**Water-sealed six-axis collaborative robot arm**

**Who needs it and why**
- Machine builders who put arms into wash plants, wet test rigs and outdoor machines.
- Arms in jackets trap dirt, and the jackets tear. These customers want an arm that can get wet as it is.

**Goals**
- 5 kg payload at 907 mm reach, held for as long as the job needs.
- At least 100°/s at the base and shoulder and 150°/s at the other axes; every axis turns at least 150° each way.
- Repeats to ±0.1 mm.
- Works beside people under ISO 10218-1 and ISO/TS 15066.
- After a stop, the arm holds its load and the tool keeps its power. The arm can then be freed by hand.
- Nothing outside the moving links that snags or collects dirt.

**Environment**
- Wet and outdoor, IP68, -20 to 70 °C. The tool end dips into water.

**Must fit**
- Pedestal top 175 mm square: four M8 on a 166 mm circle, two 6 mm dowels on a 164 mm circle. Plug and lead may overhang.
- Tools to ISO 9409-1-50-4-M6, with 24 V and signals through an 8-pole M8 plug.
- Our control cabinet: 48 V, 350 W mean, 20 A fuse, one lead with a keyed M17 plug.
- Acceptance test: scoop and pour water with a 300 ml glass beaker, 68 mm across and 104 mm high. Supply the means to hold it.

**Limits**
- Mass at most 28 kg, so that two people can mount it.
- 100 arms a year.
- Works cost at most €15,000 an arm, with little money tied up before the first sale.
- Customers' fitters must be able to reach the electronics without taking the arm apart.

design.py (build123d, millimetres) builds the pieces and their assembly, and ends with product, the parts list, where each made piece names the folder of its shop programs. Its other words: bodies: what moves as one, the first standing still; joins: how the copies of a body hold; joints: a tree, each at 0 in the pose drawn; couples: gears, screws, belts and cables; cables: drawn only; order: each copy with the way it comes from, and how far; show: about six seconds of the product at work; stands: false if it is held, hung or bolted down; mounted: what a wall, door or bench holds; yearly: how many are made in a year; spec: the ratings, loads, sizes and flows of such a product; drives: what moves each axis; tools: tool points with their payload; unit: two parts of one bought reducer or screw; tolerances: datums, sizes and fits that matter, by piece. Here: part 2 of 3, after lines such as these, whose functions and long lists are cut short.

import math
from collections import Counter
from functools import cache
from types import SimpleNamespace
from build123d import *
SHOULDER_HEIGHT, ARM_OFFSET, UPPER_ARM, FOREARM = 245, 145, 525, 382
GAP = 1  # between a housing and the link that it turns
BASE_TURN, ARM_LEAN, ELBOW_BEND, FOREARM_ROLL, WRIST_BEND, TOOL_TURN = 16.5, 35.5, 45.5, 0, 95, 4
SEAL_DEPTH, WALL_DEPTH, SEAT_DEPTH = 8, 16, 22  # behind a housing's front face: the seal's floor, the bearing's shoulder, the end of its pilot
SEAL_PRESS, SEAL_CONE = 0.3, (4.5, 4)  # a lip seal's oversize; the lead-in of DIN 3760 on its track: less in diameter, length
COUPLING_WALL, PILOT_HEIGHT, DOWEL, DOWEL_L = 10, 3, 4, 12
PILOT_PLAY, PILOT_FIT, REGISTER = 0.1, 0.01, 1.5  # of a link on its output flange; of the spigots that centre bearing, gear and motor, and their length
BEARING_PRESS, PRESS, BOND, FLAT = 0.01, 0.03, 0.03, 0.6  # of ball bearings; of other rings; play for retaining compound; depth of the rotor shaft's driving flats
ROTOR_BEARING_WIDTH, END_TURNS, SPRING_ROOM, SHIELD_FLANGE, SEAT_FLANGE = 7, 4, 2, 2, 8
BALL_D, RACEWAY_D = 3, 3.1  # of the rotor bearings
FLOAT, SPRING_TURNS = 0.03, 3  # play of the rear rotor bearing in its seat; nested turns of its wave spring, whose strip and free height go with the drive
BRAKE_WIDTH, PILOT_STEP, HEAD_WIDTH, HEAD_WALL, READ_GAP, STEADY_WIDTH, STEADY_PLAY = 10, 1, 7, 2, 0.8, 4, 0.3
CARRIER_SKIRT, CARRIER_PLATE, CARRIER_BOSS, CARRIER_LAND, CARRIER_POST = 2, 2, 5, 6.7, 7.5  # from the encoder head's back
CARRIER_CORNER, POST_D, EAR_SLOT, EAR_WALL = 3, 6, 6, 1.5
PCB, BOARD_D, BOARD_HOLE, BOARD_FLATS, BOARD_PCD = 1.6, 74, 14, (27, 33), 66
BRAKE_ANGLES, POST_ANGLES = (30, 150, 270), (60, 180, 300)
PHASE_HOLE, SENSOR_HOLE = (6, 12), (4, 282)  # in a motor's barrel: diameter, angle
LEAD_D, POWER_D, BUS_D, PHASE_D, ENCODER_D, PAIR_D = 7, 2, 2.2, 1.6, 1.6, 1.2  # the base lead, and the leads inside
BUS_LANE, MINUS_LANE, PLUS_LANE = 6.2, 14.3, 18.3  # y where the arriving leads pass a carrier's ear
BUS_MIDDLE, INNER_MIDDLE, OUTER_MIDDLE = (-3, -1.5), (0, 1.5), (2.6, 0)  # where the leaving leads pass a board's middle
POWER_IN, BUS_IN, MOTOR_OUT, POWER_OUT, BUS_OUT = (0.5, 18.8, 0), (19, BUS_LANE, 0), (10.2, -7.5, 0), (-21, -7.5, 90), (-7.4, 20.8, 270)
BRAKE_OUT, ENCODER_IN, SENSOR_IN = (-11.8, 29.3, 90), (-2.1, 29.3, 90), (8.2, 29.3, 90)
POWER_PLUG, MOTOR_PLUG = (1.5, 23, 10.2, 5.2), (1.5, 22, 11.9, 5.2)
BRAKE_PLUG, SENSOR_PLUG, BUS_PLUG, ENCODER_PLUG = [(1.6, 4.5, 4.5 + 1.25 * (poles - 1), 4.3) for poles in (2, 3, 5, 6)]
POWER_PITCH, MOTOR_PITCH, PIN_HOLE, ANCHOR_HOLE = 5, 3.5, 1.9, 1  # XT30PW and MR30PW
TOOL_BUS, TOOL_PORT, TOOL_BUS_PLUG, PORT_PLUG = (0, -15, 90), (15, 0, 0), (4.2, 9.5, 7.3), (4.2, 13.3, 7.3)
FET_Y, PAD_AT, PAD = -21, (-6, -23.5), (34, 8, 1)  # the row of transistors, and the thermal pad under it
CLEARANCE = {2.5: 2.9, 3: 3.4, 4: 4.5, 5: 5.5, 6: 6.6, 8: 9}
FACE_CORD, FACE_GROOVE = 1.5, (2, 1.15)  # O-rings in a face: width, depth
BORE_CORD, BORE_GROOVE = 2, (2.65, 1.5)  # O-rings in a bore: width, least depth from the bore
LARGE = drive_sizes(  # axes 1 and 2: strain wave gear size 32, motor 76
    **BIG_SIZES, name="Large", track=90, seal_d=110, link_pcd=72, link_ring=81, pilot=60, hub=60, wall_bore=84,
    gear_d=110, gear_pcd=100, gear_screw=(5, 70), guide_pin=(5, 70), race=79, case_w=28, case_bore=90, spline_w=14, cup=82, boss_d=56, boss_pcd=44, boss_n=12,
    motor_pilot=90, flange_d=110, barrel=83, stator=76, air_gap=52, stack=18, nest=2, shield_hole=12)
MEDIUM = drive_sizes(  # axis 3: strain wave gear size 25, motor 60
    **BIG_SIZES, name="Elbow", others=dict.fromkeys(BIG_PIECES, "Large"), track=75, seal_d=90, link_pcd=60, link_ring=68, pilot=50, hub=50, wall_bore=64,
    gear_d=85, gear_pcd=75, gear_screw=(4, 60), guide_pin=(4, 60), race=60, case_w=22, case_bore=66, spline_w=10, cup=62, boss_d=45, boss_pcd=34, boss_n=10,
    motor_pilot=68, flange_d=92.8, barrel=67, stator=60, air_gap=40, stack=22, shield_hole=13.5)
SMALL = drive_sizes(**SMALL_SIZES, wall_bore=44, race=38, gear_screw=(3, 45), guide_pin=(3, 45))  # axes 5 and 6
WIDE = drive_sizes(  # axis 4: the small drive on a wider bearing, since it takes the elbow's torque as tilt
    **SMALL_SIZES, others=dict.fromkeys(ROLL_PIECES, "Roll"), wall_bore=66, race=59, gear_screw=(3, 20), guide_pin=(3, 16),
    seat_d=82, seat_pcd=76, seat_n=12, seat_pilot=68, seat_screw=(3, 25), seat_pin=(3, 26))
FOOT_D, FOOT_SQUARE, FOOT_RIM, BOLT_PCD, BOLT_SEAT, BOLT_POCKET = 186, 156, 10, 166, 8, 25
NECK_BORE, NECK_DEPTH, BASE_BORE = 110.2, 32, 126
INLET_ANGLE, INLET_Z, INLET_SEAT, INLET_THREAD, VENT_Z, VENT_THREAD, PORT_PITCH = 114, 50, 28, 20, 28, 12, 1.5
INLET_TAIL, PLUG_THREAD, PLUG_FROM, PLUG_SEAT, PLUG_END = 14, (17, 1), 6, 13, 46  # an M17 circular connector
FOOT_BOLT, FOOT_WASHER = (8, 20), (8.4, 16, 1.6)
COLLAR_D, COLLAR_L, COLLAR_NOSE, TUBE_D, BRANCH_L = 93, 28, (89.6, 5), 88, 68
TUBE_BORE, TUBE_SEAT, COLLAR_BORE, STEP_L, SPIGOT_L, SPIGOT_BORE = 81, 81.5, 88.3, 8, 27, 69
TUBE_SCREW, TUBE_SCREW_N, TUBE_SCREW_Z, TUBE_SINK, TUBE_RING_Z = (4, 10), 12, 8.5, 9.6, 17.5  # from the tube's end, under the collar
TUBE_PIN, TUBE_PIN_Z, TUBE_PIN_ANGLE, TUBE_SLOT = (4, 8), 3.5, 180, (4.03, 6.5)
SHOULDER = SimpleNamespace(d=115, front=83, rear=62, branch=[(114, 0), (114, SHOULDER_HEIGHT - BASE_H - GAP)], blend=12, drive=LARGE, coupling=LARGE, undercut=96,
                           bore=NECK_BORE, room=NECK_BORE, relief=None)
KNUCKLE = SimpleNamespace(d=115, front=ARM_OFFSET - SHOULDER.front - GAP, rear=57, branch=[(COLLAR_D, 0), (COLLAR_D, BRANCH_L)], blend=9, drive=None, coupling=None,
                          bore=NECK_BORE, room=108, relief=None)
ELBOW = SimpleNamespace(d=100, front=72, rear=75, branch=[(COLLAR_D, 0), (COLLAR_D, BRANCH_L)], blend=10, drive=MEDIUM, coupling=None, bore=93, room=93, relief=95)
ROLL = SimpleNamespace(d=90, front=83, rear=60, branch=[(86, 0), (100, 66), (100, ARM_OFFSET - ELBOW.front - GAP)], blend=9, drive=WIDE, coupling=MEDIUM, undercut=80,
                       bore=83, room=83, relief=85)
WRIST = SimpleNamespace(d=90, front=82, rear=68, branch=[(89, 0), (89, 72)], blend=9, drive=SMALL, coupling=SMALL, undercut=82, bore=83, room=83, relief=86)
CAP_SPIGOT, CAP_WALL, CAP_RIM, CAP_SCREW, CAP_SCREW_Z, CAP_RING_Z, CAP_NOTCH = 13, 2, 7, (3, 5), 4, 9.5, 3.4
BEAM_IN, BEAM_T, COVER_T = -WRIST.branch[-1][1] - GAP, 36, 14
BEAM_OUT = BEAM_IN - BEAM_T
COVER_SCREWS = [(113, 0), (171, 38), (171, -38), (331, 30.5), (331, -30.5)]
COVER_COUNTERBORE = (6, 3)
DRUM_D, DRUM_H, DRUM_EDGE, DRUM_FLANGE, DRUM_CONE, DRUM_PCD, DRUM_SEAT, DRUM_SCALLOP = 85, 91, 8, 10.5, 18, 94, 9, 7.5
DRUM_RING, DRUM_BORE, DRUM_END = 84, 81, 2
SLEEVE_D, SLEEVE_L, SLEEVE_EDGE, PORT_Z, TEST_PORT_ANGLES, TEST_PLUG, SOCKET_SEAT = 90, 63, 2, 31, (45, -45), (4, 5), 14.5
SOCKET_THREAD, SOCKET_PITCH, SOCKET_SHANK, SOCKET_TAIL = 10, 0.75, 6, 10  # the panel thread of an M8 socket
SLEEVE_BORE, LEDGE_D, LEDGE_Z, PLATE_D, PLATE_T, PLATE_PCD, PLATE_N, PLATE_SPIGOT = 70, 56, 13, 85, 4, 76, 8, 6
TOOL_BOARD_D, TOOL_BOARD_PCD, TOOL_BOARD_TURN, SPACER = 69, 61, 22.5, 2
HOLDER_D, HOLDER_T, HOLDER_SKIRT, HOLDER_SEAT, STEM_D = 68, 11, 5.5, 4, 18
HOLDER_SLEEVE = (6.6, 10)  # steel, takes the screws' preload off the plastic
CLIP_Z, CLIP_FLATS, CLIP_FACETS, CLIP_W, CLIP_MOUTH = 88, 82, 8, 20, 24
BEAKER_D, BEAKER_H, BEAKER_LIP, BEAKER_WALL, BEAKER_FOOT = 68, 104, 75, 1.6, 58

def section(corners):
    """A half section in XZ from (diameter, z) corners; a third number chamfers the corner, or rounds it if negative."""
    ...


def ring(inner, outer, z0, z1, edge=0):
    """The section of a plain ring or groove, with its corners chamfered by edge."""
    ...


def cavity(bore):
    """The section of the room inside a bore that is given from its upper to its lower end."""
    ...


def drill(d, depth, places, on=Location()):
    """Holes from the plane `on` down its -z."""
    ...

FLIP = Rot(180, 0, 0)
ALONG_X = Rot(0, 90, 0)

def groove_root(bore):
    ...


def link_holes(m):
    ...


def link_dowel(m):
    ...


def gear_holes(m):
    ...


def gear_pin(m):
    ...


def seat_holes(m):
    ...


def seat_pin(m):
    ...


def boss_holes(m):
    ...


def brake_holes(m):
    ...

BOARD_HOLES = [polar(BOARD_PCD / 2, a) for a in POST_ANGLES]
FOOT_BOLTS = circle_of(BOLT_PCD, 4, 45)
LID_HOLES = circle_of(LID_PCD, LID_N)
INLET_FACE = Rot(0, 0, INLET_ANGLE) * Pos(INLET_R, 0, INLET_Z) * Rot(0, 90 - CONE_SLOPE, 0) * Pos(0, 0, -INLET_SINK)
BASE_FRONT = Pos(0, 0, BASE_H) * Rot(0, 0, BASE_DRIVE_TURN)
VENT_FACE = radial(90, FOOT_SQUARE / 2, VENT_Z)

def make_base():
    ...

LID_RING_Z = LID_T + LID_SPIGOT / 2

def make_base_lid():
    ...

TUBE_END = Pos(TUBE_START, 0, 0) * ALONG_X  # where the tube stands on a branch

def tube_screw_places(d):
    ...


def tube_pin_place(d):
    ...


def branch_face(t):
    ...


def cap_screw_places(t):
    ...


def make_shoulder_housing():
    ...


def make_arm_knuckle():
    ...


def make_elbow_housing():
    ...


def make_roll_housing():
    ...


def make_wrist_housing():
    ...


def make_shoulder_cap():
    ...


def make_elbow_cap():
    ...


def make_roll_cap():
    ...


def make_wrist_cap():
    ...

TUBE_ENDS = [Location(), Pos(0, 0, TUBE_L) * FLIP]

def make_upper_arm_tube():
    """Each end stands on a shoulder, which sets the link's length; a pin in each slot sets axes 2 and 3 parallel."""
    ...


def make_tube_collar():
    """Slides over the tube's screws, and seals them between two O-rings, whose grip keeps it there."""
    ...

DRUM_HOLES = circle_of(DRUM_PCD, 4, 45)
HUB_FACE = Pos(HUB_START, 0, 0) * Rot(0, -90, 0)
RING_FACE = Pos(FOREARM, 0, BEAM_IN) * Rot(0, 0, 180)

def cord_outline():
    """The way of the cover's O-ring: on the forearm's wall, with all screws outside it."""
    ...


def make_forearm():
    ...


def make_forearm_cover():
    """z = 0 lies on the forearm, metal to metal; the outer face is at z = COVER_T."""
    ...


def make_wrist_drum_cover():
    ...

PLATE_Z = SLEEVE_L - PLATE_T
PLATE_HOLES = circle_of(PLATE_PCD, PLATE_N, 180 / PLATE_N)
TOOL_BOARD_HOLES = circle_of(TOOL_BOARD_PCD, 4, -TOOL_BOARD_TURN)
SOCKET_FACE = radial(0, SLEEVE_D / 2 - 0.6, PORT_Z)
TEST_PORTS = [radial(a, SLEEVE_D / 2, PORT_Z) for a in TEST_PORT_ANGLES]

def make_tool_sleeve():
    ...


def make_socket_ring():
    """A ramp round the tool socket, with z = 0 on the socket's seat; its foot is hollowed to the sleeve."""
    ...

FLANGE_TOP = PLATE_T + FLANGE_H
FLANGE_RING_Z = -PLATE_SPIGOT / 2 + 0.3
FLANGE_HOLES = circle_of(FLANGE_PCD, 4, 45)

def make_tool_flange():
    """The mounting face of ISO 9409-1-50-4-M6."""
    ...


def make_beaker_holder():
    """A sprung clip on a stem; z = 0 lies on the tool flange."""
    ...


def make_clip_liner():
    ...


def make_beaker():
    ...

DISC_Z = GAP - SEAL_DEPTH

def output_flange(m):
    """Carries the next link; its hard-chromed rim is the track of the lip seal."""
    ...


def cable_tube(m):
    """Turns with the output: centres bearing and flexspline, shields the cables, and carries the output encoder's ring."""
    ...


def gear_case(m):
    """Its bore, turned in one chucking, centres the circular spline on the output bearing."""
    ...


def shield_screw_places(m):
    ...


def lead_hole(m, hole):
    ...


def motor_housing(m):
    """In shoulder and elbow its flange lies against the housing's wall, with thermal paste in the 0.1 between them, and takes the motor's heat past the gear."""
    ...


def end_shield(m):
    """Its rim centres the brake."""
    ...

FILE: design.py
def rotor_shaft_outside(m):
    tail, cam, rotor, journal = m.nose - BOND, m.nose + PRESS, m.journal + 1.95, m.journal + BEARING_PRESS
    return [(tail, m.z_shaft, 0.4), (tail, m.z_brake - 0.5), (journal, m.z_brake - 0.5, 0.3), (journal, m.z_rear), (rotor, m.z_rear, 0.2), (rotor, m.z_stack),
            (m.journal + 3.6, m.z_stack), (m.journal + 3.6, m.z_collar), (journal, m.z_collar), (journal, m.z_cam, 0.3), (cam, m.z_cam), (cam, m.z_spline, 0.4)]


def rotor_shaft_inside(m):
    return [(m.shaft_bore, m.z_spline, 0.3), (m.shaft_bore, m.z_shaft, 0.3)]


def shaft_flats(m):
    """Across flats, and from where to where: they drive the brake disc and the wave generator."""
    return m.nose - 2 * FLAT - 0.06, [(m.z_shaft, m.z_brake - 0.5), (m.z_cam, m.z_spline)]


def rotor_shaft(m):
    across, ends = shaft_flats(m)
    with BuildPart() as shaft:
        revolve(section(rotor_shaft_outside(m) + rotor_shaft_inside(m)), Axis.Z)
        for z0, z1 in ends:
            with Locations([(0, side * (across / 2 + 1), (z0 + z1) / 2) for side in (1, -1)]):
                Box(m.nose, 2, z1 - z0, mode=Mode.SUBTRACT)
    return shaft.part


LAND = (PAD[0] + 9, PAD[1] + 2)  # it takes in the post beside it
LAND_AT = (PAD_AT[0] + 3.5, PAD_AT[1])


def ear_slot(m):
    return Location((m.ear_x, (BUS_LANE + PLUS_LANE) / 2, 0), 90)


def carrier_holes(m):
    return [(x, -y) for x, y in brake_holes(m)]


def round_inside_corners():
    """As an end mill leaves them."""
    offset(amount=CARRIER_CORNER)
    offset(amount=-CARRIER_CORNER)


@cache
def carrier_level(m_steady, boss):
    """What stands above the plate: the land for the thermal pad with its post, and lower, joined to it, the steady bearing's boss."""
    with BuildSketch() as plan:
        with Locations(LAND_AT):
            RectangleRounded(*LAND, CARRIER_CORNER)
        with Locations(BOARD_HOLES[2]):
            Circle(POST_D / 2 + 0.5)
        if boss:
            Circle(m_steady[1] / 2 + 2)
            Rectangle(m_steady[1] + 4, -LAND_AT[1], align=(Align.CENTER, Align.MAX))
        round_inside_corners()
    return plan.face()


def carrier_plan(m):
    with BuildSketch() as plan:
        Circle(m.head_d / 2 + 2.5)
        for a in POST_ANGLES:
            with Locations(Rot(0, 0, a) * Pos(BOARD_PCD / 4, 0)):
                SlotCenterToCenter(BOARD_PCD / 2, POST_D + 2)
        with Locations(LAND_AT):
            RectangleRounded(LAND[0] + 2, LAND[1] + 2, CARRIER_CORNER + 1)
        with Locations(ear_slot(m)):
            SlotCenterToCenter(PLUS_LANE - BUS_LANE, EAR_SLOT + 2 * EAR_WALL)
        with Locations((m.ear_x / 2, (BUS_LANE + PLUS_LANE) / 2)):
            Rectangle(m.ear_x, PLUS_LANE - BUS_LANE + EAR_SLOT + 2 * EAR_WALL)
        round_inside_corners()
    return plan.face()


def board_carrier(m):
    """z = 0 lies on the encoder head, and its skirt goes round it. The steady bearing floats in its bore; it takes the bridge's heat, and in its ear anchors the arriving leads."""
    with BuildPart() as carrier:
        extrude(carrier_plan(m).moved(Pos(0, 0, -CARRIER_SKIRT)), CARRIER_SKIRT + CARRIER_PLATE, dir=(0, 0, 1))
        extrude(carrier_level(m.steady, True), CARRIER_BOSS, dir=(0, 0, 1))
        extrude(carrier_level(m.steady, False), CARRIER_LAND, dir=(0, 0, 1))
        with Locations(BOARD_HOLES):
            Cylinder(POST_D / 2, CARRIER_POST, align=(Align.CENTER, Align.CENTER, Align.MIN))
        seat, lip, depth = m.steady[1] + PILOT_FIT, m.steady[1] - 2, STEADY_WIDTH + STEADY_PLAY
        revolve(cavity([(lip, CARRIER_BOSS), (lip, depth), (seat, depth), (seat, 0, 0.3), (m.head_d, 0), (m.head_d, -CARRIER_SKIRT, 0.3)]), Axis.Z, mode=Mode.SUBTRACT)
        with BuildSketch(Plane.XY.offset(-CARRIER_SKIRT)):
            with Locations(ear_slot(m)):
                SlotCenterToCenter(PLUS_LANE - BUS_LANE, EAR_SLOT)
        extrude(amount=CARRIER_SKIRT + CARRIER_PLATE, mode=Mode.SUBTRACT)
        drill(CLEARANCE[m.brake_screw[0]], CARRIER_PLATE, carrier_holes(m), Pos(0, 0, CARRIER_PLATE))
        drill(3, CARRIER_SKIRT + CARRIER_POST, BOARD_HOLES, Pos(0, 0, CARRIER_POST))
    return carrier.part


def make_large_output_flange():
    return output_flange(LARGE)


def make_elbow_output_flange():
    return output_flange(MEDIUM)


def make_small_output_flange():
    return output_flange(SMALL)


def make_large_cable_tube():
    return cable_tube(LARGE)


def make_elbow_cable_tube():
    return cable_tube(MEDIUM)


def make_small_cable_tube():
    return cable_tube(SMALL)


def make_large_gear_case():
    return gear_case(LARGE)


def make_elbow_gear_case():
    return gear_case(MEDIUM)


def make_roll_gear_case():
    return gear_case(WIDE)


def make_small_gear_case():
    return gear_case(SMALL)


def make_large_motor_housing():
    return motor_housing(LARGE)


def make_elbow_motor_housing():
    return motor_housing(MEDIUM)


def make_small_motor_housing():
    return motor_housing(SMALL)


def make_large_end_shield():
    return end_shield(LARGE)


def make_elbow_end_shield():
    return end_shield(MEDIUM)


def make_small_end_shield():
    return end_shield(SMALL)


def make_large_rotor_shaft():
    return rotor_shaft(LARGE)


def make_elbow_rotor_shaft():
    return rotor_shaft(MEDIUM)


def make_small_rotor_shaft():
    return rotor_shaft(SMALL)


def make_large_board_carrier():
    return board_carrier(LARGE)


def make_small_board_carrier():
    return board_carrier(SMALL)


def on_plan(place):
    x, y, turn = place
    return Location((x, y, 0), turn)


def pin_holes(place, count, pitch, anchors):
    """For a lying socket: its pins, and `anchors` ahead of them its two solder lugs."""
    with Locations(on_plan(place)):
        with GridLocations(0, pitch, 1, count):
            Circle(PIN_HOLE / 2, mode=Mode.SUBTRACT)
    with Locations(on_plan(place) * Pos(anchors, 0)):
        with GridLocations(0, (count - 1) * pitch + 6, 1, 2):
            Circle(ANCHOR_HOLE / 2, mode=Mode.SUBTRACT)


def make_drive_board():
    with BuildPart() as board:
        with BuildSketch():
            Circle(BOARD_D / 2)
            with Locations(BOARD_FLATS):
                Rectangle(BOARD_D, BOARD_D, align=(Align.MAX, Align.MAX), mode=Mode.INTERSECT)
            Circle(BOARD_HOLE / 2, mode=Mode.SUBTRACT)
            with Locations(BOARD_HOLES):
                Circle(1.6, mode=Mode.SUBTRACT)
            pin_holes(POWER_IN, 2, POWER_PITCH, 10)
            pin_holes(POWER_OUT, 2, POWER_PITCH, 5)
            pin_holes(MOTOR_OUT, 3, MOTOR_PITCH, 10)
        extrude(amount=PCB)
    return board.part


def make_tool_board():
    with BuildPart() as board:
        with BuildSketch():
            Circle(TOOL_BOARD_D / 2)
            Circle(BOARD_HOLE / 2, mode=Mode.SUBTRACT)
            with Locations(TOOL_BOARD_HOLES):
                Circle(1.6, mode=Mode.SUBTRACT)
        extrude(amount=PCB)
    return board.part


# ================================================================ where the links stand
AT_BASE = Pos(0, 0, FOOT_BOLT[1] - BOLT_SEAT - FOOT_WASHER[2])  # the foot bolts reach this far into the stand that carries the arm
AT_INLET, AT_VENT = AT_BASE * INLET_FACE, AT_BASE * VENT_FACE
AT_SHOULDER = AT_BASE * Pos(0, 0, SHOULDER_HEIGHT) * Rot(0, 0, BASE_TURN) * ALONG_X
AT_ARM = AT_SHOULDER * Rot(0, 0, 180 + ARM_LEAN)
AT_KNUCKLE = AT_ARM * Pos(0, 0, ARM_OFFSET) * FLIP
AT_TUBE = AT_KNUCKLE * TUBE_END
AT_TUBE_ENDS = [AT_TUBE * end for end in TUBE_ENDS]
AT_ELBOW = AT_ARM * Pos(UPPER_ARM, 0, ARM_OFFSET) * Rot(0, 180, 0)
AT_BEND = AT_ARM * Pos(UPPER_ARM, 0, 0) * Rot(0, 0, ELBOW_BEND)
AT_ROLL = AT_BEND * ALONG_X * Rot(0, 0, 180)
AT_FOREARM = AT_BEND * Rot(FOREARM_ROLL, 0, 0)
AT_COVER = AT_FOREARM * Pos(0, 0, BEAM_OUT) * FLIP
AT_DRUM = AT_COVER * Pos(FOREARM, 0, COVER_T)
AT_WRIST = AT_FOREARM * Pos(FOREARM, 0, 0) * Rot(0, 0, -WRIST_BEND) * ALONG_X
AT_SLEEVE = AT_WRIST * Pos(0, 0, WRIST.front + GAP) * Rot(0, 0, TOOL_TURN)
AT_FLANGE = AT_SLEEVE * Pos(0, 0, PLATE_Z)
AT_HOLDER = AT_FLANGE * Pos(0, 0, FLANGE_TOP)


# ================================================================ bought units
def turned(corners, holes=None):
    """A round unit from its section; holes: diameter and places of those that go through it."""
    with BuildPart() as unit:
        revolve(section(corners), Axis.Z)
        if holes:
            drill(holes[0], 200, holes[1], Pos(0, 0, 1))
    return unit.part


def make_lip_seal(m):
    """Its back lies on the floor of the recess and its lip faces the water. The dirt lip on its rim bears on the link, and the room between the two is packed with grease."""
    z0, lip, outer, shell = -SEAL_DEPTH, m.track - 0.4, m.seal_d + SEAL_PRESS, m.seal_d - 3
    return turned([(m.track + 1.5, z0), (outer, z0, 0.6), (outer, 0), (shell + 1.6, 0), (shell + 3.6, GAP + 0.2), (shell + 2.4, GAP + 0.2), (shell, 0), (shell, z0 + 1.6), (m.track + 4, z0 + 1.6),
                   (m.track + 4, -0.8), (m.track + 1.5, -0.8), (lip, -2), (m.track + 1.5, z0 + 3.5)])


def make_v_ring(m):
    """Grips the cable tube; its lip on the wave generator, at z = 0, keeps the gear's grease from brake and encoders."""
    (height, width), bore = m.v_ring, m.tube - 0.8
    back = bore + 2 * height
    return turned([(bore, width), (back - 1, width), (back, 0.45 * width), (bore + height, 0.4 * width), (back + 1.4, 0.3), (back + 0.8, -0.2), (bore, 0.3 * width)])


def raceway(m, gap):
    middle = -WALL_DEPTH - m.bearing_w / 2
    return [(m.race + gap, m.z_cup), (m.race + gap, middle - 3), (m.race + 6 + gap, middle), (m.race + gap, middle + 3), (m.race + gap, -WALL_DEPTH)]


def make_output_bearing_inner(m):
    return turned([*raceway(m, 0), (m.tube, -WALL_DEPTH, 0.5), (m.tube, m.z_cup, 0.3)], (CLEARANCE[m.boss_screw[0]], boss_holes(m)))


def make_output_bearing_outer(m):
    """A spigot on its back, ground with the raceway, centres the gear case."""
    outer, pilot, z = m.seat_d - PILOT_FIT, m.seat_pilot - PILOT_FIT, m.z_cup - REGISTER
    return turned([*raceway(m, 0.1), (outer, -WALL_DEPTH, 0.5), (outer, m.z_cup, 0.5), (pilot, m.z_cup), (pilot, z, 0.3), (pilot - 2.6, z), (pilot - 2.6, m.z_cup)],
                  (CLEARANCE[m.seat_thread], seat_holes(m) + seat_pin(m)))


def make_flexspline(m):
    floor, rim, boss = m.z_cup - 1, m.z_cam, m.z_cup - m.boss_w
    return turned([(m.tube, m.z_cup, 0.3), (m.boss_d, m.z_cup), (m.boss_d, floor), (m.cup, floor, -1.5), (m.cup, m.z_spline), (m.cup + 1.4, m.z_spline - 1), (m.cup + 1.4, rim),
                   (m.cup - 1, rim), (m.cup - 1, floor - 0.6, -1), (m.boss_d, floor - 0.6), (m.boss_d, boss), (m.tube, boss)], (CLEARANCE[m.boss_screw[0]], boss_holes(m)))


def make_circular_spline(m):
    teeth, pilot, front, recess = m.cup + 1.5, m.case_bore - PILOT_FIT, m.z_spline + REGISTER, m.z_motor + REGISTER + 0.2
    return turned([(teeth, front), (pilot, front, 0.3), (pilot, m.z_spline), (m.gear_d - 0.1, m.z_spline, 0.3), (m.gear_d - 0.1, m.z_motor, 0.3),
                   (m.motor_pilot, m.z_motor, 0.3), (m.motor_pilot, recess), (teeth, recess)], (CLEARANCE[m.gear_screw[0]], gear_holes(m) + gear_pin(m)))


def add_hub_flats(m, z0, z1):
    with BuildSketch(Plane.XY.offset(z0)) as flats:
        Circle(m.nose / 2 + 1)
        Rectangle(2 * m.nose, m.nose - 2 * FLAT, mode=Mode.SUBTRACT)
    extrude(flats.sketch, z1 - z0)


def make_wave_generator(m):
    """The cam in its thin ball bearing."""
    z0, z1, outer = m.z_cam, m.z_spline, m.cup - 1.06
    with BuildPart() as cam:
        revolve(ring(m.nose, outer, z0, z1, 0.3), Axis.Z)
        for z in (z0, z1):
            revolve(ring(outer - 13, outer - 3, z - 1.5, z + 1.5), Axis.Z, mode=Mode.SUBTRACT)
        add_hub_flats(m, z0 + 0.3, z1 - 0.3)
    return cam.part


def make_stator(m):
    z0, z1 = m.z_stack - m.stack, m.z_stack
    return turned([(m.air_gap, z0), (m.air_gap + 2, z0), (m.air_gap + 2, z0 - END_TURNS, -1.5), (m.stator - 3, z0 - END_TURNS, -1.5), (m.stator - 3, z0), (m.stator - 0.05, z0),
                   (m.stator - 0.05, z1, 0.3), (m.stator - 3, z1), (m.stator - 3, z1 + END_TURNS, -1.5), (m.air_gap + 2, z1 + END_TURNS, -1.5), (m.air_gap + 2, z1), (m.air_gap, z1)])


def plain_ring(inner, outer, z0, z1, edge=0.3):
    with BuildPart() as unit:
        revolve(ring(inner, outer, z0, z1, edge), Axis.Z)
    return unit.part


def make_rotor(m):
    return plain_ring(m.journal + 2, m.air_gap - 1, m.z_stack - m.stack, m.z_stack)


def ball_row(m, d, mode):
    with Locations((0, 0, ROTOR_BEARING_WIDTH / 2)):
        Torus((m.journal + m.bearing_d) / 4, d / 2, mode=mode)


def make_rotor_bearing_inner(m):
    with BuildPart() as inner:
        revolve(section([(m.journal, 0, 0.3), (m.journal + 3.8, 0), (m.journal + 3.8, ROTOR_BEARING_WIDTH), (m.journal, ROTOR_BEARING_WIDTH, 0.3)]), Axis.Z)
        ball_row(m, BALL_D, Mode.ADD)
    return inner.part


def make_rotor_bearing_outer(m):
    with BuildPart() as outer:
        revolve(section([(m.journal + 4.3, 0), (m.bearing_d, 0, 0.3), (m.bearing_d, ROTOR_BEARING_WIDTH, 0.3), (m.journal + 4.3, ROTOR_BEARING_WIDTH)]), Axis.Z)
        ball_row(m, RACEWAY_D, Mode.SUBTRACT)
    return outer.part


def make_wave_spring(m):
    """Its turns lie on one another. Drawn 0.2 higher than its room, which it presses on; z = 0 lies on the end shield."""
    mean, low, high, sheet = m.bearing_d - 3.5, -0.1, SPRING_ROOM + 0.1, SPRING_TURNS * m.spring[0]
    crests = [(k * mean / 4, high - sheet if k % 2 else low) for k in range(-3, 4)]
    with BuildPart() as spring:
        with BuildSketch(Plane.XZ):
            Polygon(*crests, *[(x, z + sheet) for x, z in reversed(crests)], align=None)
        extrude(amount=mean, both=True)
        revolve(ring(m.bearing_d - 6, m.bearing_d - 0.6, low - 1, high + 1), Axis.Z, mode=Mode.INTERSECT)
    return spring.part


def make_brake_body(m):
    """z = 0 lies on the end shield; the step on its back centres the encoder head."""
    bore, room, outer, step, z = m.nose + 5, m.brake_pcd - 5, m.brake_d - PILOT_FIT, m.head_room - PILOT_FIT, PILOT_STEP - BRAKE_WIDTH
    return turned([(bore, 0), (outer, 0, 0.3), (outer, z, 0.3), (step, z), (step, -BRAKE_WIDTH, 0.3), (bore, -BRAKE_WIDTH), (bore, -3.6), (room, -3.6), (room, -1.5), (bore, -1.5)],
                  (CLEARANCE[m.brake_screw[0]], brake_holes(m)))


def make_brake_disc(m):
    hub, rim = m.nose + 4, m.brake_pcd - 6
    with BuildPart() as disc:
        revolve(section([(m.nose, -0.5, 0.3), (hub, -0.5), (hub, -1.55), (rim, -1.55), (rim, -3.55), (hub, -3.55), (hub, -6.5), (m.nose, -6.5)]), Axis.Z)
        add_hub_flats(m, -6.5, -0.8)
    return disc.part


# Both encoder rings are set to a gauge from the brake's back, z = 0, on which the head seats, so that no chain of lengths enters their gap.
CODE_Z = HEAD_WALL + READ_GAP - HEAD_WIDTH


def make_motor_encoder_ring(m):
    hub, inner, outer = m.nose + 4, m.code_ring + 1, m.head_room - 2
    return turned([(m.nose, 3, 0.3), (hub, 3), (hub, -0.5), (outer, -0.5), (outer, CODE_Z), (inner, CODE_Z), (inner, -1.7), (m.nose, -1.7)])


def make_output_encoder_ring(m):
    """Its hub carries the steady bearing, and has a groove for a puller."""
    hub, front, end = m.steady[0] + BEARING_PRESS, CODE_Z + 1.5, -HEAD_WIDTH - CARRIER_BOSS
    return turned([(m.tube_end, front, 0.3), (m.code_ring, front), (m.code_ring, CODE_Z), (hub, CODE_Z), (hub, CODE_Z - 1), (hub - 1.2, CODE_Z - 1), (hub - 1.2, CODE_Z - 2.2),
                   (hub, CODE_Z - 2.2), (hub, end, 0.3), (m.tube_end, end)])


def make_encoder_head(m):
    outer, relief, bore, back = m.head_d - PILOT_FIT, m.steady[1] - 2, m.steady[0] + 1, -HEAD_WIDTH
    return turned([(m.head_room, PILOT_STEP, 0.3), (outer, PILOT_STEP), (outer, back, 0.3), (relief, back), (relief, back + 0.4), (bore, back + 0.4), (bore, back + HEAD_WALL),
                   (m.head_room, back + HEAD_WALL)], (CLEARANCE[m.brake_screw[0]], brake_holes(m)))


def make_steady_bearing_inner(m):
    middle = sum(m.steady) / 2 - 0.25
    return turned([(m.steady[0], 0, 0.2), (middle, 0), (middle, STEADY_WIDTH), (m.steady[0], STEADY_WIDTH, 0.2)])


def make_steady_bearing_outer(m):
    middle = sum(m.steady) / 2 + 0.25
    return turned([(middle, 0), (m.steady[1], 0, 0.2), (m.steady[1], STEADY_WIDTH, 0.2), (middle, STEADY_WIDTH)])


def make_plug(behind, ahead, width, height):
    """A keyed plug in its socket, lying on a board; its leads leave along +x."""
    lying = (Align.MIN, Align.CENTER, Align.CENTER)
    with BuildPart() as plug:
        with Locations((-behind, 0, height / 2)):
            Box(0.62 * (behind + ahead), width, height, align=lying)
            Box(behind + ahead, width - 1, height - 0.6, align=lying)
        chamfer(plug.edges().filter_by(Axis.X).group_by(Axis.Z)[-1], 0.25)
    return plug.part


def make_upright_plug(depth, width, height):
    """A keyed plug in its socket, standing on a board; its leads leave along +z."""
    with BuildPart() as plug:
        Box(depth, width, height / 2, align=(Align.CENTER, Align.CENTER, Align.MIN))
        Box(depth - 0.6, width - 1, height, align=(Align.CENTER, Align.CENTER, Align.MIN))
        chamfer(plug.edges().filter_by(Axis.Z).group_by(Axis.Y)[0], 0.4)
    return plug.part


def make_grommet(leads):
    """Slit to go round the leads, given as (diameter, place), which it holds in a board's middle hole, so that their plugs feel no twist."""
    hole = BOARD_HOLE
    with BuildPart() as grommet:
        revolve(section([(0, -1), (hole + 2, -1, 0.5), (hole + 2, 0), (hole + 0.2, 0), (hole + 0.2, PCB), (hole + 2, PCB), (hole + 2, PCB + 1, 0.5), (0, PCB + 1)]), Axis.Z)
        for d, place in leads:
            drill(d, PCB + 2, [place], Pos(0, 0, PCB + 1))
    return grommet.part


def make_ear_grommet():
    """Slit to go round the arriving leads, which it holds in a carrier's ear; x runs along the slot."""
    span, middle = PLUS_LANE - BUS_LANE, (PLUS_LANE + BUS_LANE) / 2
    with BuildPart() as grommet:
        for z0, z1, width in ((-CARRIER_SKIRT - 1, -CARRIER_SKIRT, EAR_SLOT + 2), (-CARRIER_SKIRT, CARRIER_PLATE, EAR_SLOT + 0.2), (CARRIER_PLATE, CARRIER_PLATE + 1, EAR_SLOT + 2)):
            with BuildSketch(Plane.XY.offset(z0)):
                SlotCenterToCenter(span, width)
            extrude(amount=z1 - z0)
        for d, lane in ((BUS_D, BUS_LANE), (POWER_D, MINUS_LANE), (POWER_D, PLUS_LANE)):
            drill(d, CARRIER_SKIRT + CARRIER_PLATE + 2, [(lane - middle, 0)], Pos(0, 0, CARRIER_PLATE + 1))
    return grommet.part


BUSH_FROM, BUSH_TO, PHASE_SPREAD = -2.8, 0.8, 1.7


def make_phase_bush():
    with BuildPart() as bush:
        revolve(ring(0, PHASE_HOLE[0] + 0.2, BUSH_FROM, BUSH_TO, 0.3), Axis.Z)
        with BuildSketch(Plane.XY.offset(BUSH_TO)):
            SlotCenterToCenter(2 * PHASE_SPREAD, PHASE_D, rotation=90)
        extrude(amount=BUSH_FROM - BUSH_TO, mode=Mode.SUBTRACT)
    return bush.part


def make_thermal_pad():
    """Drawn 0.2 into the carrier's land, which squeezes it against the board's underside at z = 0."""
    with BuildPart() as pad:
        Box(*PAD, align=(Align.CENTER, Align.CENTER, Align.MAX))
    return pad.part


# ================================================================ standard parts
def make_cap_screw(d, length):
    """ISO 4762."""
    head, key = {2.5: (4.5, 2), 3: (5.5, 2.5), 4: (7, 3), 5: (8.5, 4), 6: (10, 5), 8: (13, 6)}[d]
    with BuildPart() as screw:
        revolve(section([(0, -length), (d, -length, 0.12 * d), (d, 0), (head, 0), (head, d, 0.1 * d), (0, d)]), Axis.Z)
        with BuildSketch(Plane.XY.offset(d)):
            RegularPolygon(key / 2, 6, major_radius=False)
        extrude(amount=-0.55 * d, mode=Mode.SUBTRACT)
    return screw.part


def make_countersunk_screw(d, length):
    """ISO 10642."""
    with BuildPart() as screw:
        revolve(section([(0, -length), (d, -length, 0.1 * d), (d, -0.62 * d), (2.24 * d, 0), (0, 0)]), Axis.Z)
        with BuildSketch():
            RegularPolygon({3: 2, 4: 2.5}[d] / 2, 6, major_radius=False)
        extrude(amount=-0.43 * d, mode=Mode.SUBTRACT)
    return screw.part


def make_dowel(d, length):
    """ISO 2338."""
    return plain_ring(0, d, 0, length, 0.1 * d)


def make_set_screw(d, length):
    """ISO 4026."""
    with BuildPart() as screw:
        revolve(section([(0, -length), (d, -length, 0.12 * d), (d, 0), (0, 0)]), Axis.Z)
        with BuildSketch():
            RegularPolygon(d / 4, 6, major_radius=False)
        extrude(amount=-1.95, mode=Mode.SUBTRACT)
    return screw.part


def make_holder_sleeve():
    bore, outer = HOLDER_SLEEVE
    return turned([(bore, 0), (outer - 0.2, 0, 0.3), (outer - 0.2, HOLDER_SEAT), (outer + 1.5, HOLDER_SEAT), (outer + 1.5, HOLDER_SEAT + 1), (bore, HOLDER_SEAT + 1)])


def make_o_ring(bore, cord):
    with BuildPart() as o_ring:
        Torus((bore + cord) / 2, cord / 2)
    return o_ring.part


def make_cover_o_ring():
    """As it lies in the cover's groove."""
    path = cord_outline().outer_wire()
    with BuildPart() as o_ring:
        with BuildSketch(Plane(path @ 0, z_dir=path % 0)):
            Circle(FACE_CORD / 2)
        sweep(path=path)
    return o_ring.part


def fitting(corners, hexagons):
    """A threaded fitting: its turned form, and hexagons as (across flats, from, to)."""
    with BuildPart() as part:
        for flats, z0, z1 in hexagons:
            with BuildSketch(Plane.XY.offset(z0)):
                RegularPolygon(flats / 2, 6, major_radius=False)
                Circle(flats / 2 - 2, mode=Mode.SUBTRACT)
            extrude(amount=z1 - z0)
        revolve(section(corners), Axis.Z)
    return part.part


def make_base_socket():
    thread, nose = INLET_THREAD, PLUG_THREAD[0]
    return fitting([(0, -INLET_TAIL), (14, -INLET_TAIL), (14, -8), (thread, -8), (thread, 0), (22, 0), (22, 4), (nose, 4), (nose, PLUG_SEAT), (0, PLUG_SEAT)], [(24, 0, 4)])


def make_base_plug():
    return turned([(PLUG_THREAD[0], PLUG_FROM), (21, PLUG_FROM, 0.5), (21, 20, 0.5), (18, 20), (18, 34), (19, 34), (19, PLUG_END - 5), (12, PLUG_END), (0, PLUG_END),
                   (0, PLUG_SEAT), (PLUG_THREAD[0], PLUG_SEAT)])


def make_vent():
    return fitting([(0, -8), (12, -8), (12, 0), (14, 0), (14, 4), (16, 4), (16, 7, -1.5), (0, 7)], [(17, 0, 4)])


def make_tool_socket():
    return fitting([(0, -SOCKET_TAIL), (8, -SOCKET_TAIL), (8, -SOCKET_SHANK), (SOCKET_THREAD, -SOCKET_SHANK), (SOCKET_THREAD, 3), (11, 3), (11, 7.5, -1.5), (0, 7.5)], [(12, 0, 3)])


# ================================================================ the six drives in their places
def joint(name, m, fixed, moving, housing, link, at, face, ratio, limits, rated, peak, speed):
    """at: the front face of the housing; face: the coupling face of the link that it turns."""
    return SimpleNamespace(name=name, m=m, fixed=fixed, moving=moving, rotor=f"{name} rotor", housing=housing + "-1", link=link + "-1", at=at, out=face * FLIP * Pos(0, 0, -GAP),
                           carrier=at * Pos(0, 0, m.z_head) * FLIP, board=at * Pos(0, 0, m.z_board) * FLIP, ratio=ratio, limits=limits, rated=rated, peak=peak, speed=speed)


JOINTS = J1, J2, J3, J4, J5, J6 = [
    joint("base turn", LARGE, "base", "shoulder", "Base", "Shoulder housing", AT_BASE * BASE_FRONT, AT_SHOULDER * branch_face(SHOULDER),
          160, [-360 - BASE_TURN, 360 - BASE_TURN], 175, 300, 120),
    joint("shoulder lift", LARGE, "shoulder", "upper arm", "Shoulder housing", "Arm knuckle", AT_SHOULDER * Pos(0, 0, SHOULDER.front), AT_KNUCKLE * Pos(0, 0, KNUCKLE.front),
          160, [-175 - ARM_LEAN, 175 - ARM_LEAN], 175, 300, 120),
    joint("elbow bend", MEDIUM, "upper arm", "elbow", "Elbow housing", "Roll housing", AT_ELBOW * Pos(0, 0, ELBOW.front), AT_ROLL * branch_face(ROLL),
          100, [-175 + ELBOW_BEND, 175 + ELBOW_BEND], 87, 204, 180),
    joint("forearm roll", WIDE, "elbow", "forearm", "Roll housing", "Forearm", AT_ROLL * Pos(0, 0, ROLL.front), AT_FOREARM * HUB_FACE,
          100, [-175 - FOREARM_ROLL, 175 - FOREARM_ROLL], 30, 55, 180),
    joint("wrist bend", SMALL, "forearm", "wrist", "Forearm", "Wrist housing", AT_FOREARM * RING_FACE, AT_WRIST * branch_face(WRIST),
          100, [-360 + WRIST_BEND, 360 + WRIST_BEND], 30, 55, 180),
    joint("tool turn", SMALL, "wrist", "tool", "Wrist housing", "Tool sleeve", AT_WRIST * Pos(0, 0, WRIST.front), AT_SLEEVE * FLIP,
          100, [-360 - TOOL_TURN, 360 - TOOL_TURN], 30, 55, 180),
]
HEAVY, BIG, LITTLE, WRISTS = JOINTS[:2], JOINTS[:3], JOINTS[3:], JOINTS[4:]
CAPPED = [(AT_SHOULDER, SHOULDER), (AT_KNUCKLE, KNUCKLE), (AT_ELBOW, ELBOW), (AT_ROLL, ROLL), (AT_WRIST, WRIST)]
AT_TOOL_BOARD = AT_SLEEVE * Pos(0, 0, LEDGE_Z + SPACER)


def copies(shape, places):
    return [place * shape for place in places]


def fixed(joints, shape, height=None):
    """height: the name of the drive's height on which the shape stands."""
    return copies(shape, [j.at * Pos(0, 0, getattr(j.m, height) if height else 0) for j in joints])


def turning(joints, shape, height=None):
    return copies(shape, [j.out * Pos(0, 0, getattr(j.m, height) if height else 0) for j in joints])


def seats(frame, points, z, down=True):
    """Places for screws at these points; down: their heads lie toward -z."""
    return [frame * Pos(x, y, z) * (FLIP if down else Location()) for x, y in points]


def bearing_places(joints):
    return [j.at * Pos(0, 0, z) for j in joints for z in (j.m.z_collar, j.m.z_rear - ROTOR_BEARING_WIDTH)]


def steady_places(joints):
    return [j.carrier * Pos(0, 0, STEADY_PLAY / 2) for j in joints]


def coupling_rings(joints):
    return copies(make_o_ring(joints[0].m.link_ring, FACE_CORD), [j.out * Pos(0, 0, GAP + FACE_RING_Z) for j in joints])


def gear_screws(joints):
    return copies(make_cap_screw(*joints[0].m.gear_screw), [p for j in joints for p in seats(j.at, gear_holes(j.m), j.m.z_flange)])


def guide_pins(joints):
    return copies(make_dowel(*joints[0].m.guide_pin), [p for j in joints for p in seats(j.at, gear_pin(j.m), j.m.z_flange, False)])


def boss_seats(joints):
    return [p for j in joints for p in seats(j.out, boss_holes(j.m), j.m.z_cup - j.m.boss_w)]


def link_seats(joints):
    return [p for j in joints for p in seats(j.out, link_holes(j.m), DISC_Z + j.m.link_sink[1])]


def brake_seats(joints):
    return [p for j in joints for p in seats(j.carrier, carrier_holes(j.m), CARRIER_PLATE, False)]


def shield_seats(joints):
    return [j.at * p for j in joints for p in shield_screw_places(j.m)]


def socket(board, place):
    return board * Pos(0, 0, PCB) * on_plan(place)


def cap_ring(at, t):
    return at * Pos(0, 0, CAP_RING_Z - t.rear)


def bore_ring(bore):
    return make_o_ring(groove_root(bore), BORE_CORD)


FACE_RING_Z = FACE_GROOVE[1] / 2
TUBE_SCREW_SEATS = [end * p for end in AT_TUBE_ENDS for p in tube_screw_places(TUBE_D - TUBE_SINK + 2.24 * TUBE_SCREW[0])]
TUBE_PIN_SEATS = [end * tube_pin_place(TUBE_D - 1) for end in AT_TUBE_ENDS]
MIDDLE_LEADS = [(BUS_D, BUS_MIDDLE), (POWER_D, INNER_MIDDLE), (POWER_D, OUTER_MIDDLE)]

if __name__ == "__main__":
    assembly = Compound(children=[
        AT_BASE * make_base(),  # Base-1
        AT_BASE * make_base_lid(),  # Base lid-1
        AT_SHOULDER * make_shoulder_housing(),  # Shoulder housing-1
        AT_KNUCKLE * make_arm_knuckle(),  # Arm knuckle-1
        AT_TUBE * make_upper_arm_tube(),  # Upper arm tube-1
        *copies(make_tube_collar(), [end * Pos(0, 0, -STEP_L) for end in AT_TUBE_ENDS]),  # Tube collar
        AT_ELBOW * make_elbow_housing(),  # Elbow housing-1
        AT_ROLL * make_roll_housing(),  # Roll housing-1
        AT_FOREARM * make_forearm(),  # Forearm-1
        AT_COVER * make_forearm_cover(),  # Forearm cover-1
        AT_DRUM * make_wrist_drum_cover(),  # Wrist drum cover-1
        AT_WRIST * make_wrist_housing(),  # Wrist housing-1
        AT_SLEEVE * make_tool_sleeve(),  # Tool sleeve-1
        AT_SLEEVE * SOCKET_FACE * make_socket_ring(),  # Socket ring-1
        AT_FLANGE * make_tool_flange(),  # Tool flange-1
        AT_HOLDER * make_beaker_holder(),  # Beaker holder-1
        AT_HOLDER * make_clip_liner(),  # Clip liner-1
        AT_HOLDER * Pos(0, BEAKER_FOOT, CLIP_Z) * Rot(90, 0, 0) * make_beaker(),  # Beaker-1
        *copies(make_shoulder_cap(), [at * Pos(0, 0, -t.rear) for at, t in CAPPED[:2]]),  # Shoulder cap
        AT_ELBOW * Pos(0, 0, -ELBOW.rear) * make_elbow_cap(),  # Elbow cap-1

        AT_ROLL * Pos(0, 0, -ROLL.rear) * make_roll_cap(),  # Roll cap-1
        AT_WRIST * Pos(0, 0, -WRIST.rear) * make_wrist_cap(),  # Wrist cap-1
        *turning(HEAVY, make_large_output_flange()),  # Large output flange
        *turning(HEAVY, make_large_cable_tube()),  # Large cable tube
        *fixed(HEAVY, make_large_motor_housing()),  # Large motor housing
        *fixed(HEAVY, make_large_end_shield()),  # Large end shield
        *fixed(HEAVY, make_large_rotor_shaft()),  # Large rotor shaft
        *fixed(HEAVY, make_lip_seal(LARGE)),  # Large lip seal
        *turning(HEAVY, make_flexspline(LARGE)),  # Large flexspline
        *fixed(HEAVY, make_circular_spline(LARGE)),  # Large circular spline
        *fixed(HEAVY, make_wave_generator(LARGE)),  # Large wave generator
        *fixed(HEAVY, make_stator(LARGE)),  # Large stator
        *fixed(HEAVY, make_rotor(LARGE)),  # Large rotor
        *coupling_rings(HEAVY),  # Large coupling O-ring
        *fixed(HEAVY, make_large_gear_case()),  # Large gear case
        *turning(HEAVY, make_output_bearing_inner(LARGE)),  # Large output bearing inner ring
        *fixed(HEAVY, make_output_bearing_outer(LARGE)),  # Large output bearing outer ring
        *gear_screws(HEAVY),  # Large gear screw
        *guide_pins(HEAVY),  # Large guide pin
        *turning([J3], make_elbow_output_flange()),  # Elbow output flange
        *turning([J3], make_elbow_cable_tube()),  # Elbow cable tube
        *fixed([J3], make_elbow_motor_housing()),  # Elbow motor housing
        *fixed([J3], make_elbow_end_shield()),  # Elbow end shield
        *fixed([J3], make_elbow_rotor_shaft()),  # Elbow rotor shaft
        *fixed([J3], make_lip_seal(MEDIUM)),  # Elbow lip seal
        *turning([J3], make_flexspline(MEDIUM)),  # Elbow flexspline
        *fixed([J3], make_circular_spline(MEDIUM)),  # Elbow circular spline
        *fixed([J3], make_wave_generator(MEDIUM)),  # Elbow wave generator
        *fixed([J3], make_stator(MEDIUM)),  # Elbow stator
        *fixed([J3], make_rotor(MEDIUM)),  # Elbow rotor
        *coupling_rings([J3]),  # Elbow coupling O-ring
        *fixed([J3], make_elbow_gear_case()),  # Elbow gear case
        *turning([J3], make_output_bearing_inner(MEDIUM)),  # Elbow output bearing inner ring
        *fixed([J3], make_output_bearing_outer(MEDIUM)),  # Elbow output bearing outer ring
        *gear_screws([J3]),  # Elbow gear screw
        *guide_pins([J3]),  # Elbow guide pin
        *copies(make_large_board_carrier(), [j.carrier for j in BIG]),  # Large board carrier
        *turning(BIG, make_v_ring(LARGE), "z_spline"),  # Large V-ring
        *copies(make_rotor_bearing_inner(LARGE), bearing_places(BIG)),  # Large rotor bearing inner ring
        *copies(make_rotor_bearing_outer(LARGE), bearing_places(BIG)),  # Large rotor bearing outer ring
        *fixed(BIG, make_wave_spring(LARGE), "z_barrel"),  # Large wave spring
        *fixed(BIG, make_brake_body(LARGE), "z_brake"),  # Large brake body
        *fixed(BIG, make_brake_disc(LARGE), "z_brake"),  # Large brake disc
        *fixed(BIG, make_motor_encoder_ring(LARGE), "z_encoder"),  # Large motor encoder ring
        *turning(BIG, make_output_encoder_ring(LARGE), "z_encoder"),  # Large output encoder ring
        *fixed(BIG, make_encoder_head(LARGE), "z_encoder"),  # Large encoder head
        *copies(make_steady_bearing_inner(LARGE), steady_places(BIG)),  # Large steady bearing inner ring
        *copies(make_steady_bearing_outer(LARGE), steady_places(BIG)),  # Large steady bearing outer ring
        *copies(make_cap_screw(*LARGE.boss_screw), boss_seats(BIG)),  # Large flexspline screw
        *copies(make_cap_screw(*LARGE.link_screw), link_seats(BIG)),  # Large coupling screw
        *copies(make_cap_screw(*LARGE.brake_screw), brake_seats(BIG)),  # Large brake screw
        *copies(make_countersunk_screw(3, LARGE.shield_screw), shield_seats(BIG)),  # Large shield screw
        *turning(LITTLE, make_small_output_flange()),  # Small output flange
        *turning(LITTLE, make_small_cable_tube()),  # Small cable tube
        *fixed(LITTLE, make_small_motor_housing()),  # Small motor housing
        *fixed(LITTLE, make_small_end_shield()),  # Small end shield
        *fixed(LITTLE, make_small_rotor_shaft()),  # Small rotor shaft
        *fixed(LITTLE, make_lip_seal(SMALL)),  # Small lip seal
        *turning(LITTLE, make_flexspline(SMALL)),  # Small flexspline
        *fixed(LITTLE, make_circular_spline(SMALL)),  # Small circular spline
        *fixed(LITTLE, make_wave_generator(SMALL)),  # Small wave generator
        *fixed(LITTLE, make_stator(SMALL)),  # Small stator
        *fixed(LITTLE, make_rotor(SMALL)),  # Small rotor
        *coupling_rings(LITTLE),  # Small coupling O-ring
        *fixed(WRISTS, make_small_gear_case()),  # Small gear case
        *turning(WRISTS, make_output_bearing_inner(SMALL)),  # Small output bearing inner ring
        *fixed(WRISTS, make_output_bearing_outer(SMALL)),  # Small output bearing outer ring
        *gear_screws(WRISTS),  # Small gear screw
        *guide_pins(WRISTS),  # Small guide pin
        *fixed([J4], make_roll_gear_case()),  # Roll gear case
        *turning([J4], make_output_bearing_inner(WIDE)),  # Roll output bearing inner ring
        *fixed([J4], make_output_bearing_outer(WIDE)),  # Roll output bearing outer ring
        *gear_screws([J4]),  # Roll gear screw
        *guide_pins([J4]),  # Roll guide pin
        *copies(make_cap_screw(*WIDE.seat_screw), seats(J4.at, seat_holes(WIDE), WIDE.z_cup - SEAT_FLANGE)),  # Roll bearing screw
        *copies(make_dowel(*WIDE.seat_pin), seats(J4.at, seat_pin(WIDE), WIDE.z_cup - SEAT_FLANGE, False)),  # Roll bearing pin
        *copies(make_small_board_carrier(), [j.carrier for j in LITTLE]),  # Small board carrier
        *turning(LITTLE, make_v_ring(SMALL), "z_spline"),  # Small V-ring
        *copies(make_rotor_bearing_inner(SMALL), bearing_places(LITTLE)),  # Small rotor bearing inner ring
        *copies(make_rotor_bearing_outer(SMALL), bearing_places(LITTLE)),  # Small rotor bearing outer ring
        *fixed(LITTLE, make_wave_spring(SMALL), "z_barrel"),  # Small wave spring
        *fixed(LITTLE, make_brake_body(SMALL), "z_brake"),  # Small brake body
        *fixed(LITTLE, make_brake_disc(SMALL), "z_brake"),  # Small brake disc
        *fixed(LITTLE, make_motor_encoder_ring(SMALL), "z_encoder"),  # Small motor encoder ring
        *turning(LITTLE, make_output_encoder_ring(SMALL), "z_encoder"),  # Small output encoder ring
        *fixed(LITTLE, make_encoder_head(SMALL), "z_encoder"),  # Small encoder head
        *copies(make_steady_bearing_inner(SMALL), steady_places(LITTLE)),  # Small steady bearing inner ring
        *copies(make_steady_bearing_outer(SMALL), steady_places(LITTLE)),  # Small steady bearing outer ring
        *copies(make_cap_screw(*SMALL.boss_screw), boss_seats(LITTLE)),  # Small flexspline screw
        *copies(make_cap_screw(*SMALL.link_screw), link_seats(LITTLE)),  # Small coupling screw
        *copies(make_cap_screw(*SMALL.brake_screw), brake_seats(LITTLE)),  # Small brake screw
        *copies(make_countersunk_screw(3, SMALL.shield_screw), shield_seats(LITTLE)),  # Small shield screw
        *copies(make_dowel(DOWEL, DOWEL_L), [p for j in JOINTS for p in seats(j.out, link_dowel(j.m), GAP - DOWEL_L / 2, False)]),  # Coupling dowel
        *copies(make_phase_bush(), [j.at * lead_hole(j.m, PHASE_HOLE) for j in JOINTS]),  # Lead bush
        *copies(plain_ring(PAIR_D, SENSOR_HOLE[0] + 0.2, BUSH_FROM, BUSH_TO), [j.at * lead_hole(j.m, SENSOR_HOLE) for j in JOINTS]),  # Sensor bush
        *copies(make_ear_grommet(), [j.carrier * ear_slot(j.m) for j in JOINTS]),  # Carrier grommet
        *copies(make_thermal_pad(), [j.board * Pos(*PAD_AT) for j in JOINTS]),  # Thermal pad
        *copies(make_drive_board(), [j.board for j in JOINTS]),  # Drive board
        AT_TOOL_BOARD * make_tool_board(),  # Tool board-1
        *copies(make_grommet(MIDDLE_LEADS), [j.board for j in JOINTS]),  # Drive board grommet
        AT_TOOL_BOARD * make_grommet([(BUS_D, (0, 0))]),  # Tool board grommet-1
        *copies(plain_ring(3.2, 6, -SPACER, 0, 0), seats(AT_TOOL_BOARD, TOOL_BOARD_HOLES, 0, False)),  # Board spacer
        *copies(make_cap_screw(3, 8), [p for j in JOINTS for p in seats(j.board, BOARD_HOLES, PCB, False)] + seats(AT_TOOL_BOARD, TOOL_BOARD_HOLES, PCB, False)),  # Board screw
        *copies(make_plug(*POWER_PLUG), [socket(j.board, p) for j in JOINTS for p in (POWER_IN, POWER_OUT)]),  # Power connector
        *copies(make_plug(*BUS_PLUG), [socket(j.board, p) for j in JOINTS for p in (BUS_IN, BUS_OUT)]),  # Bus connector
        *copies(make_plug(*MOTOR_PLUG), [socket(j.board, MOTOR_OUT) for j in JOINTS]),  # Phase connector
        *copies(make_plug(*BRAKE_PLUG), [socket(j.board, BRAKE_OUT) for j in JOINTS]),  # Coil connector
        *copies(make_plug(*ENCODER_PLUG), [socket(j.board, ENCODER_IN) for j in JOINTS]),  # Feedback connector
        *copies(make_plug(*SENSOR_PLUG), [socket(j.board, SENSOR_IN) for j in JOINTS]),  # Thermistor connector
        socket(AT_TOOL_BOARD, TOOL_BUS) * make_upright_plug(*TOOL_BUS_PLUG),  # Tool bus connector-1
        socket(AT_TOOL_BOARD, TOOL_PORT) * make_upright_plug(*PORT_PLUG),  # Port connector-1
        *copies(bore_ring(SHOULDER.bore), [cap_ring(*c) for c in CAPPED[:2]]),  # Shoulder cap O-ring
        cap_ring(*CAPPED[2]) * bore_ring(ELBOW.bore),  # Elbow cap O-ring-1
        *copies(bore_ring(ROLL.bore), [cap_ring(*c) for c in CAPPED[3:]]),  # Wrist cap O-ring
        *copies(bore_ring(COLLAR_BORE), [end * Pos(0, 0, z) for end in AT_TUBE_ENDS for z in (-STEP_L / 2, TUBE_RING_Z)]),  # Tube O-ring
        *copies(make_countersunk_screw(*TUBE_SCREW), TUBE_SCREW_SEATS),  # Tube screw
        *copies(make_dowel(*TUBE_PIN), [p * FLIP for p in TUBE_PIN_SEATS]),  # Tube pin
        AT_BASE * Pos(0, 0, LID_RING_Z) * bore_ring(BASE_BORE),  # Lid O-ring-1
        AT_FLANGE * Pos(0, 0, FLANGE_RING_Z) * bore_ring(SLEEVE_BORE),  # Flange O-ring-1
        AT_DRUM * Pos(0, 0, FACE_RING_Z) * make_o_ring(DRUM_RING, FACE_CORD),  # Drum O-ring-1
        AT_COVER * Pos(0, 0, FACE_RING_Z) * make_cover_o_ring(),  # Cover O-ring-1
        *copies(make_set_screw(*CAP_SCREW), [at * p for at, t in CAPPED for p in cap_screw_places(t)]),  # Cap set screw
        *copies(make_set_screw(*TEST_PLUG), [AT_SLEEVE * p * Pos(0, 0, -0.2) for p in TEST_PORTS]),  # Test port plug
        *copies(make_countersunk_screw(3, 10), seats(AT_BASE, LID_HOLES, 0.24) + seats(AT_FLANGE, PLATE_HOLES, PLATE_T - 0.04, False)),  # Lid screw
        *copies(make_cap_screw(3, 16), seats(AT_COVER, COVER_SCREWS, COVER_T - COVER_COUNTERBORE[1], False)),  # Cover screw
        *copies(make_cap_screw(3, 30), seats(AT_DRUM, DRUM_HOLES, DRUM_SEAT, False)),  # Drum screw
        *copies(make_holder_sleeve(), seats(AT_HOLDER, FLANGE_HOLES, 0, False)),  # Holder sleeve
        *copies(make_cap_screw(6, 12), seats(AT_HOLDER, FLANGE_HOLES, HOLDER_SEAT + 1, False)),  # Holder screw
        *copies(plain_ring(*FOOT_WASHER[:2], 0, FOOT_WASHER[2], 0), seats(AT_BASE, FOOT_BOLTS, BOLT_SEAT, False)),  # Foot washer
        *copies(make_cap_screw(*FOOT_BOLT), seats(AT_BASE, FOOT_BOLTS, BOLT_SEAT + FOOT_WASHER[2], False)),  # Foot bolt
        AT_INLET * make_base_socket(),  # Base socket-1
        AT_INLET * make_base_plug(),  # Base plug-1
        AT_VENT * make_vent(),  # Membrane vent-1
        AT_SLEEVE * SOCKET_FACE * make_tool_socket(),  # Tool socket-1
    ])


# ================================================================ the product
BLUE, CREAM, COATED = "#1c2d58 paint", "#cbc6b2 paint", "aluminium 6061-T6"


def made(name, material=COATED, finish="aluminium", **more):
    return {name: {"folder": name.lower().replace(" ", "_"), "material": material, "finish": finish, **more}}


def bought(name, what, finish, material, grams=None, **more):
    return {name: {"bought": what, "finish": finish, "material": material, **({"grams": grams} if grams else {}), **more}}


def stainless(name, what):
    return {name: {"bought": what, "finish": "stainless steel", "material": "stainless steel 316"}}


def o_ring(name, bore, cord):
    return {name: {"bought": f"ORING {bore:g}x{cord:g}", "finish": "black rubber", "material": "rubber FKM"}}


def thread(male, d, pitch, start, end):
    return {"male": male, "d": d, "pitch": pitch, "from": list(start), "to": list(end)}


def piece_name(m, piece):
    """A drive takes some pieces from another size."""
    return f"{m.others.get(piece, m.name)} {piece}"


def drive_pieces(m, gear, motor, brake, ball, steady, grams):
    n, steel = lambda piece: piece_name(m, piece), "bearing steel 100Cr6"
    unit = lambda what, weights, *parts: {k: v for (piece, finish, material), g in zip(parts, weights) for k, v in bought(n(piece), what, finish, material, g).items()}
    rings = lambda bearing, what, weights: unit(what, weights, (f"{bearing} inner ring", "steel", steel), (f"{bearing} outer ring", "steel", steel))
    return {
        **made(n("output flange"), "stainless steel 316", "stainless steel"), **made(n("cable tube"), "stainless steel 304", "stainless steel"),
        **made(n("gear case")), **made(n("motor housing")), **made(n("end shield")), **made(n("board carrier")),
        **made(n("rotor shaft"), "stainless steel 420", "stainless steel"),
        **bought(n("lip seal"), f"rotary shaft seal {m.track}x{m.seal_d}x{SEAL_DEPTH} with axial dirt lip, low-temperature FKM (-40 C), stainless spring", "black rubber", "rubber FKM", grams["seal"]),
        **bought(n("V-ring"), f"V-ring V-{m.tube}A FKM", "black rubber", "rubber FKM"),
        # The stock circular spline; cup and cam are ordered with a wider boss and bore for the cable tube. Teeth and the cam's ellipse aren't drawn
        **unit(f"strain wave gear set {gear}, cup type", grams["gear"], ("flexspline", "steel", "alloy steel 42CrMo4"), ("circular spline", "blackened steel", "ductile iron"), ("wave generator", "steel", steel)),
        # The crossed roller bearing is ordered to the gear's bolt circles, and is no stock size. Rollers, balls and cages aren't drawn
        **rings("output bearing", f"crossed roller bearing {m.tube}x{m.seat_d}x{m.bearing_w}, sealed, with mounting holes", grams["crossed"]),
        **rings("rotor bearing", ball, grams["ball"]),
        **rings("steady bearing", "thin-section ball bearing {}-2RS {}x{}x{}".format(steady, *m.steady, STEADY_WIDTH), grams["steady"]),
        **unit(f"frameless servo motor {m.stator}x{m.stack}, 48 V, {motor}, with winding thermistor", grams["motor"], ("stator", "copper", "electrical steel M270-35A"), ("rotor", "nickel", "steel C45")),
        **bought(n("wave spring"), "nested wave spring for a {} mm bearing, {} turns of {} strip, {} high when free".format(m.bearing_d, SPRING_TURNS, *m.spring), "steel", "spring steel", flexible=True),
        **unit(f"spring-applied holding brake 48 V, {brake}, held open at 24 V", grams["brake"], ("brake body", "blackened steel", "steel C45"), ("brake disc", "steel", "steel C45")),
        **bought(n("motor encoder ring"), f"magnetic absolute encoder ring {m.head_room - 2} mm, 17 bit", "black plastic", "stainless steel 430", grams["rings"][0]),
        **bought(n("output encoder ring"), f"magnetic absolute encoder ring {m.code_ring} mm on a hub, 20 bit", "black plastic", "stainless steel 430", grams["rings"][1]),
        **bought(n("encoder head"), f"dual absolute encoder read head {m.head_d} mm in an aluminium housing, with battery-free turn counter, SPI, 3.3 V", "aluminium", COATED, grams["head"]),
        **o_ring(n("coupling O-ring"), m.link_ring, FACE_CORD),
        # All with medium thread locker, the cap screws of class 12.9. At a friction of 0.15 the flexspline, gear and coupling screws each grip 1.7 times the peak torque or more.
        **{n(f"{use} screw"): {"bought": "ISO4762 M{}x{}".format(*size)} for use, size in (("flexspline", m.boss_screw), ("gear", m.gear_screw), ("coupling", m.link_screw), ("brake", m.brake_screw))},
        n("shield screw"): {"bought": f"ISO10642 M3x{m.shield_screw}"}, n("guide pin"): {"bought": "ISO2338 {}x{}".format(*m.guide_pin)},
    }


BIG_UNITS = dict(brake="1.5 N m, 8 W", ball="deep groove ball bearing 6806-2RS C3 30x42x7", steady=6705)
BIG_GRAMS = dict(ball=(10, 16), steady=(3, 4), brake=(110, 25), rings=(22, 12), head=24)
SMALL_UNITS = dict(gear="size 17, ratio 100:1", motor="0.4 N m at 3.6 A, 3500 rpm", brake="0.5 N m, 5 W", ball="deep groove ball bearing 6804-2RS C3 20x32x7", steady=6703)
SMALL_GRAMS = dict(seal=25, gear=(28, 62, 30), motor=(100, 22), ball=(7, 11), steady=(2, 2), brake=(62, 12), rings=(12, 7), head=15)
PIECES = {
    **made("Base", finish=BLUE), **made("Base lid", finish=BLUE), **made("Shoulder housing", finish=BLUE), **made("Arm knuckle", finish=BLUE),
    **made("Upper arm tube", finish=CREAM), **made("Tube collar", finish=CREAM), **made("Elbow housing", finish=BLUE), **made("Roll housing", finish=BLUE),
    **made("Forearm", finish=CREAM), **made("Forearm cover", finish=BLUE), **made("Wrist drum cover", finish=BLUE),
    **made("Wrist housing", finish=BLUE), **made("Tool sleeve", finish=CREAM), **made("Tool flange", "aluminium 7075-T6"),
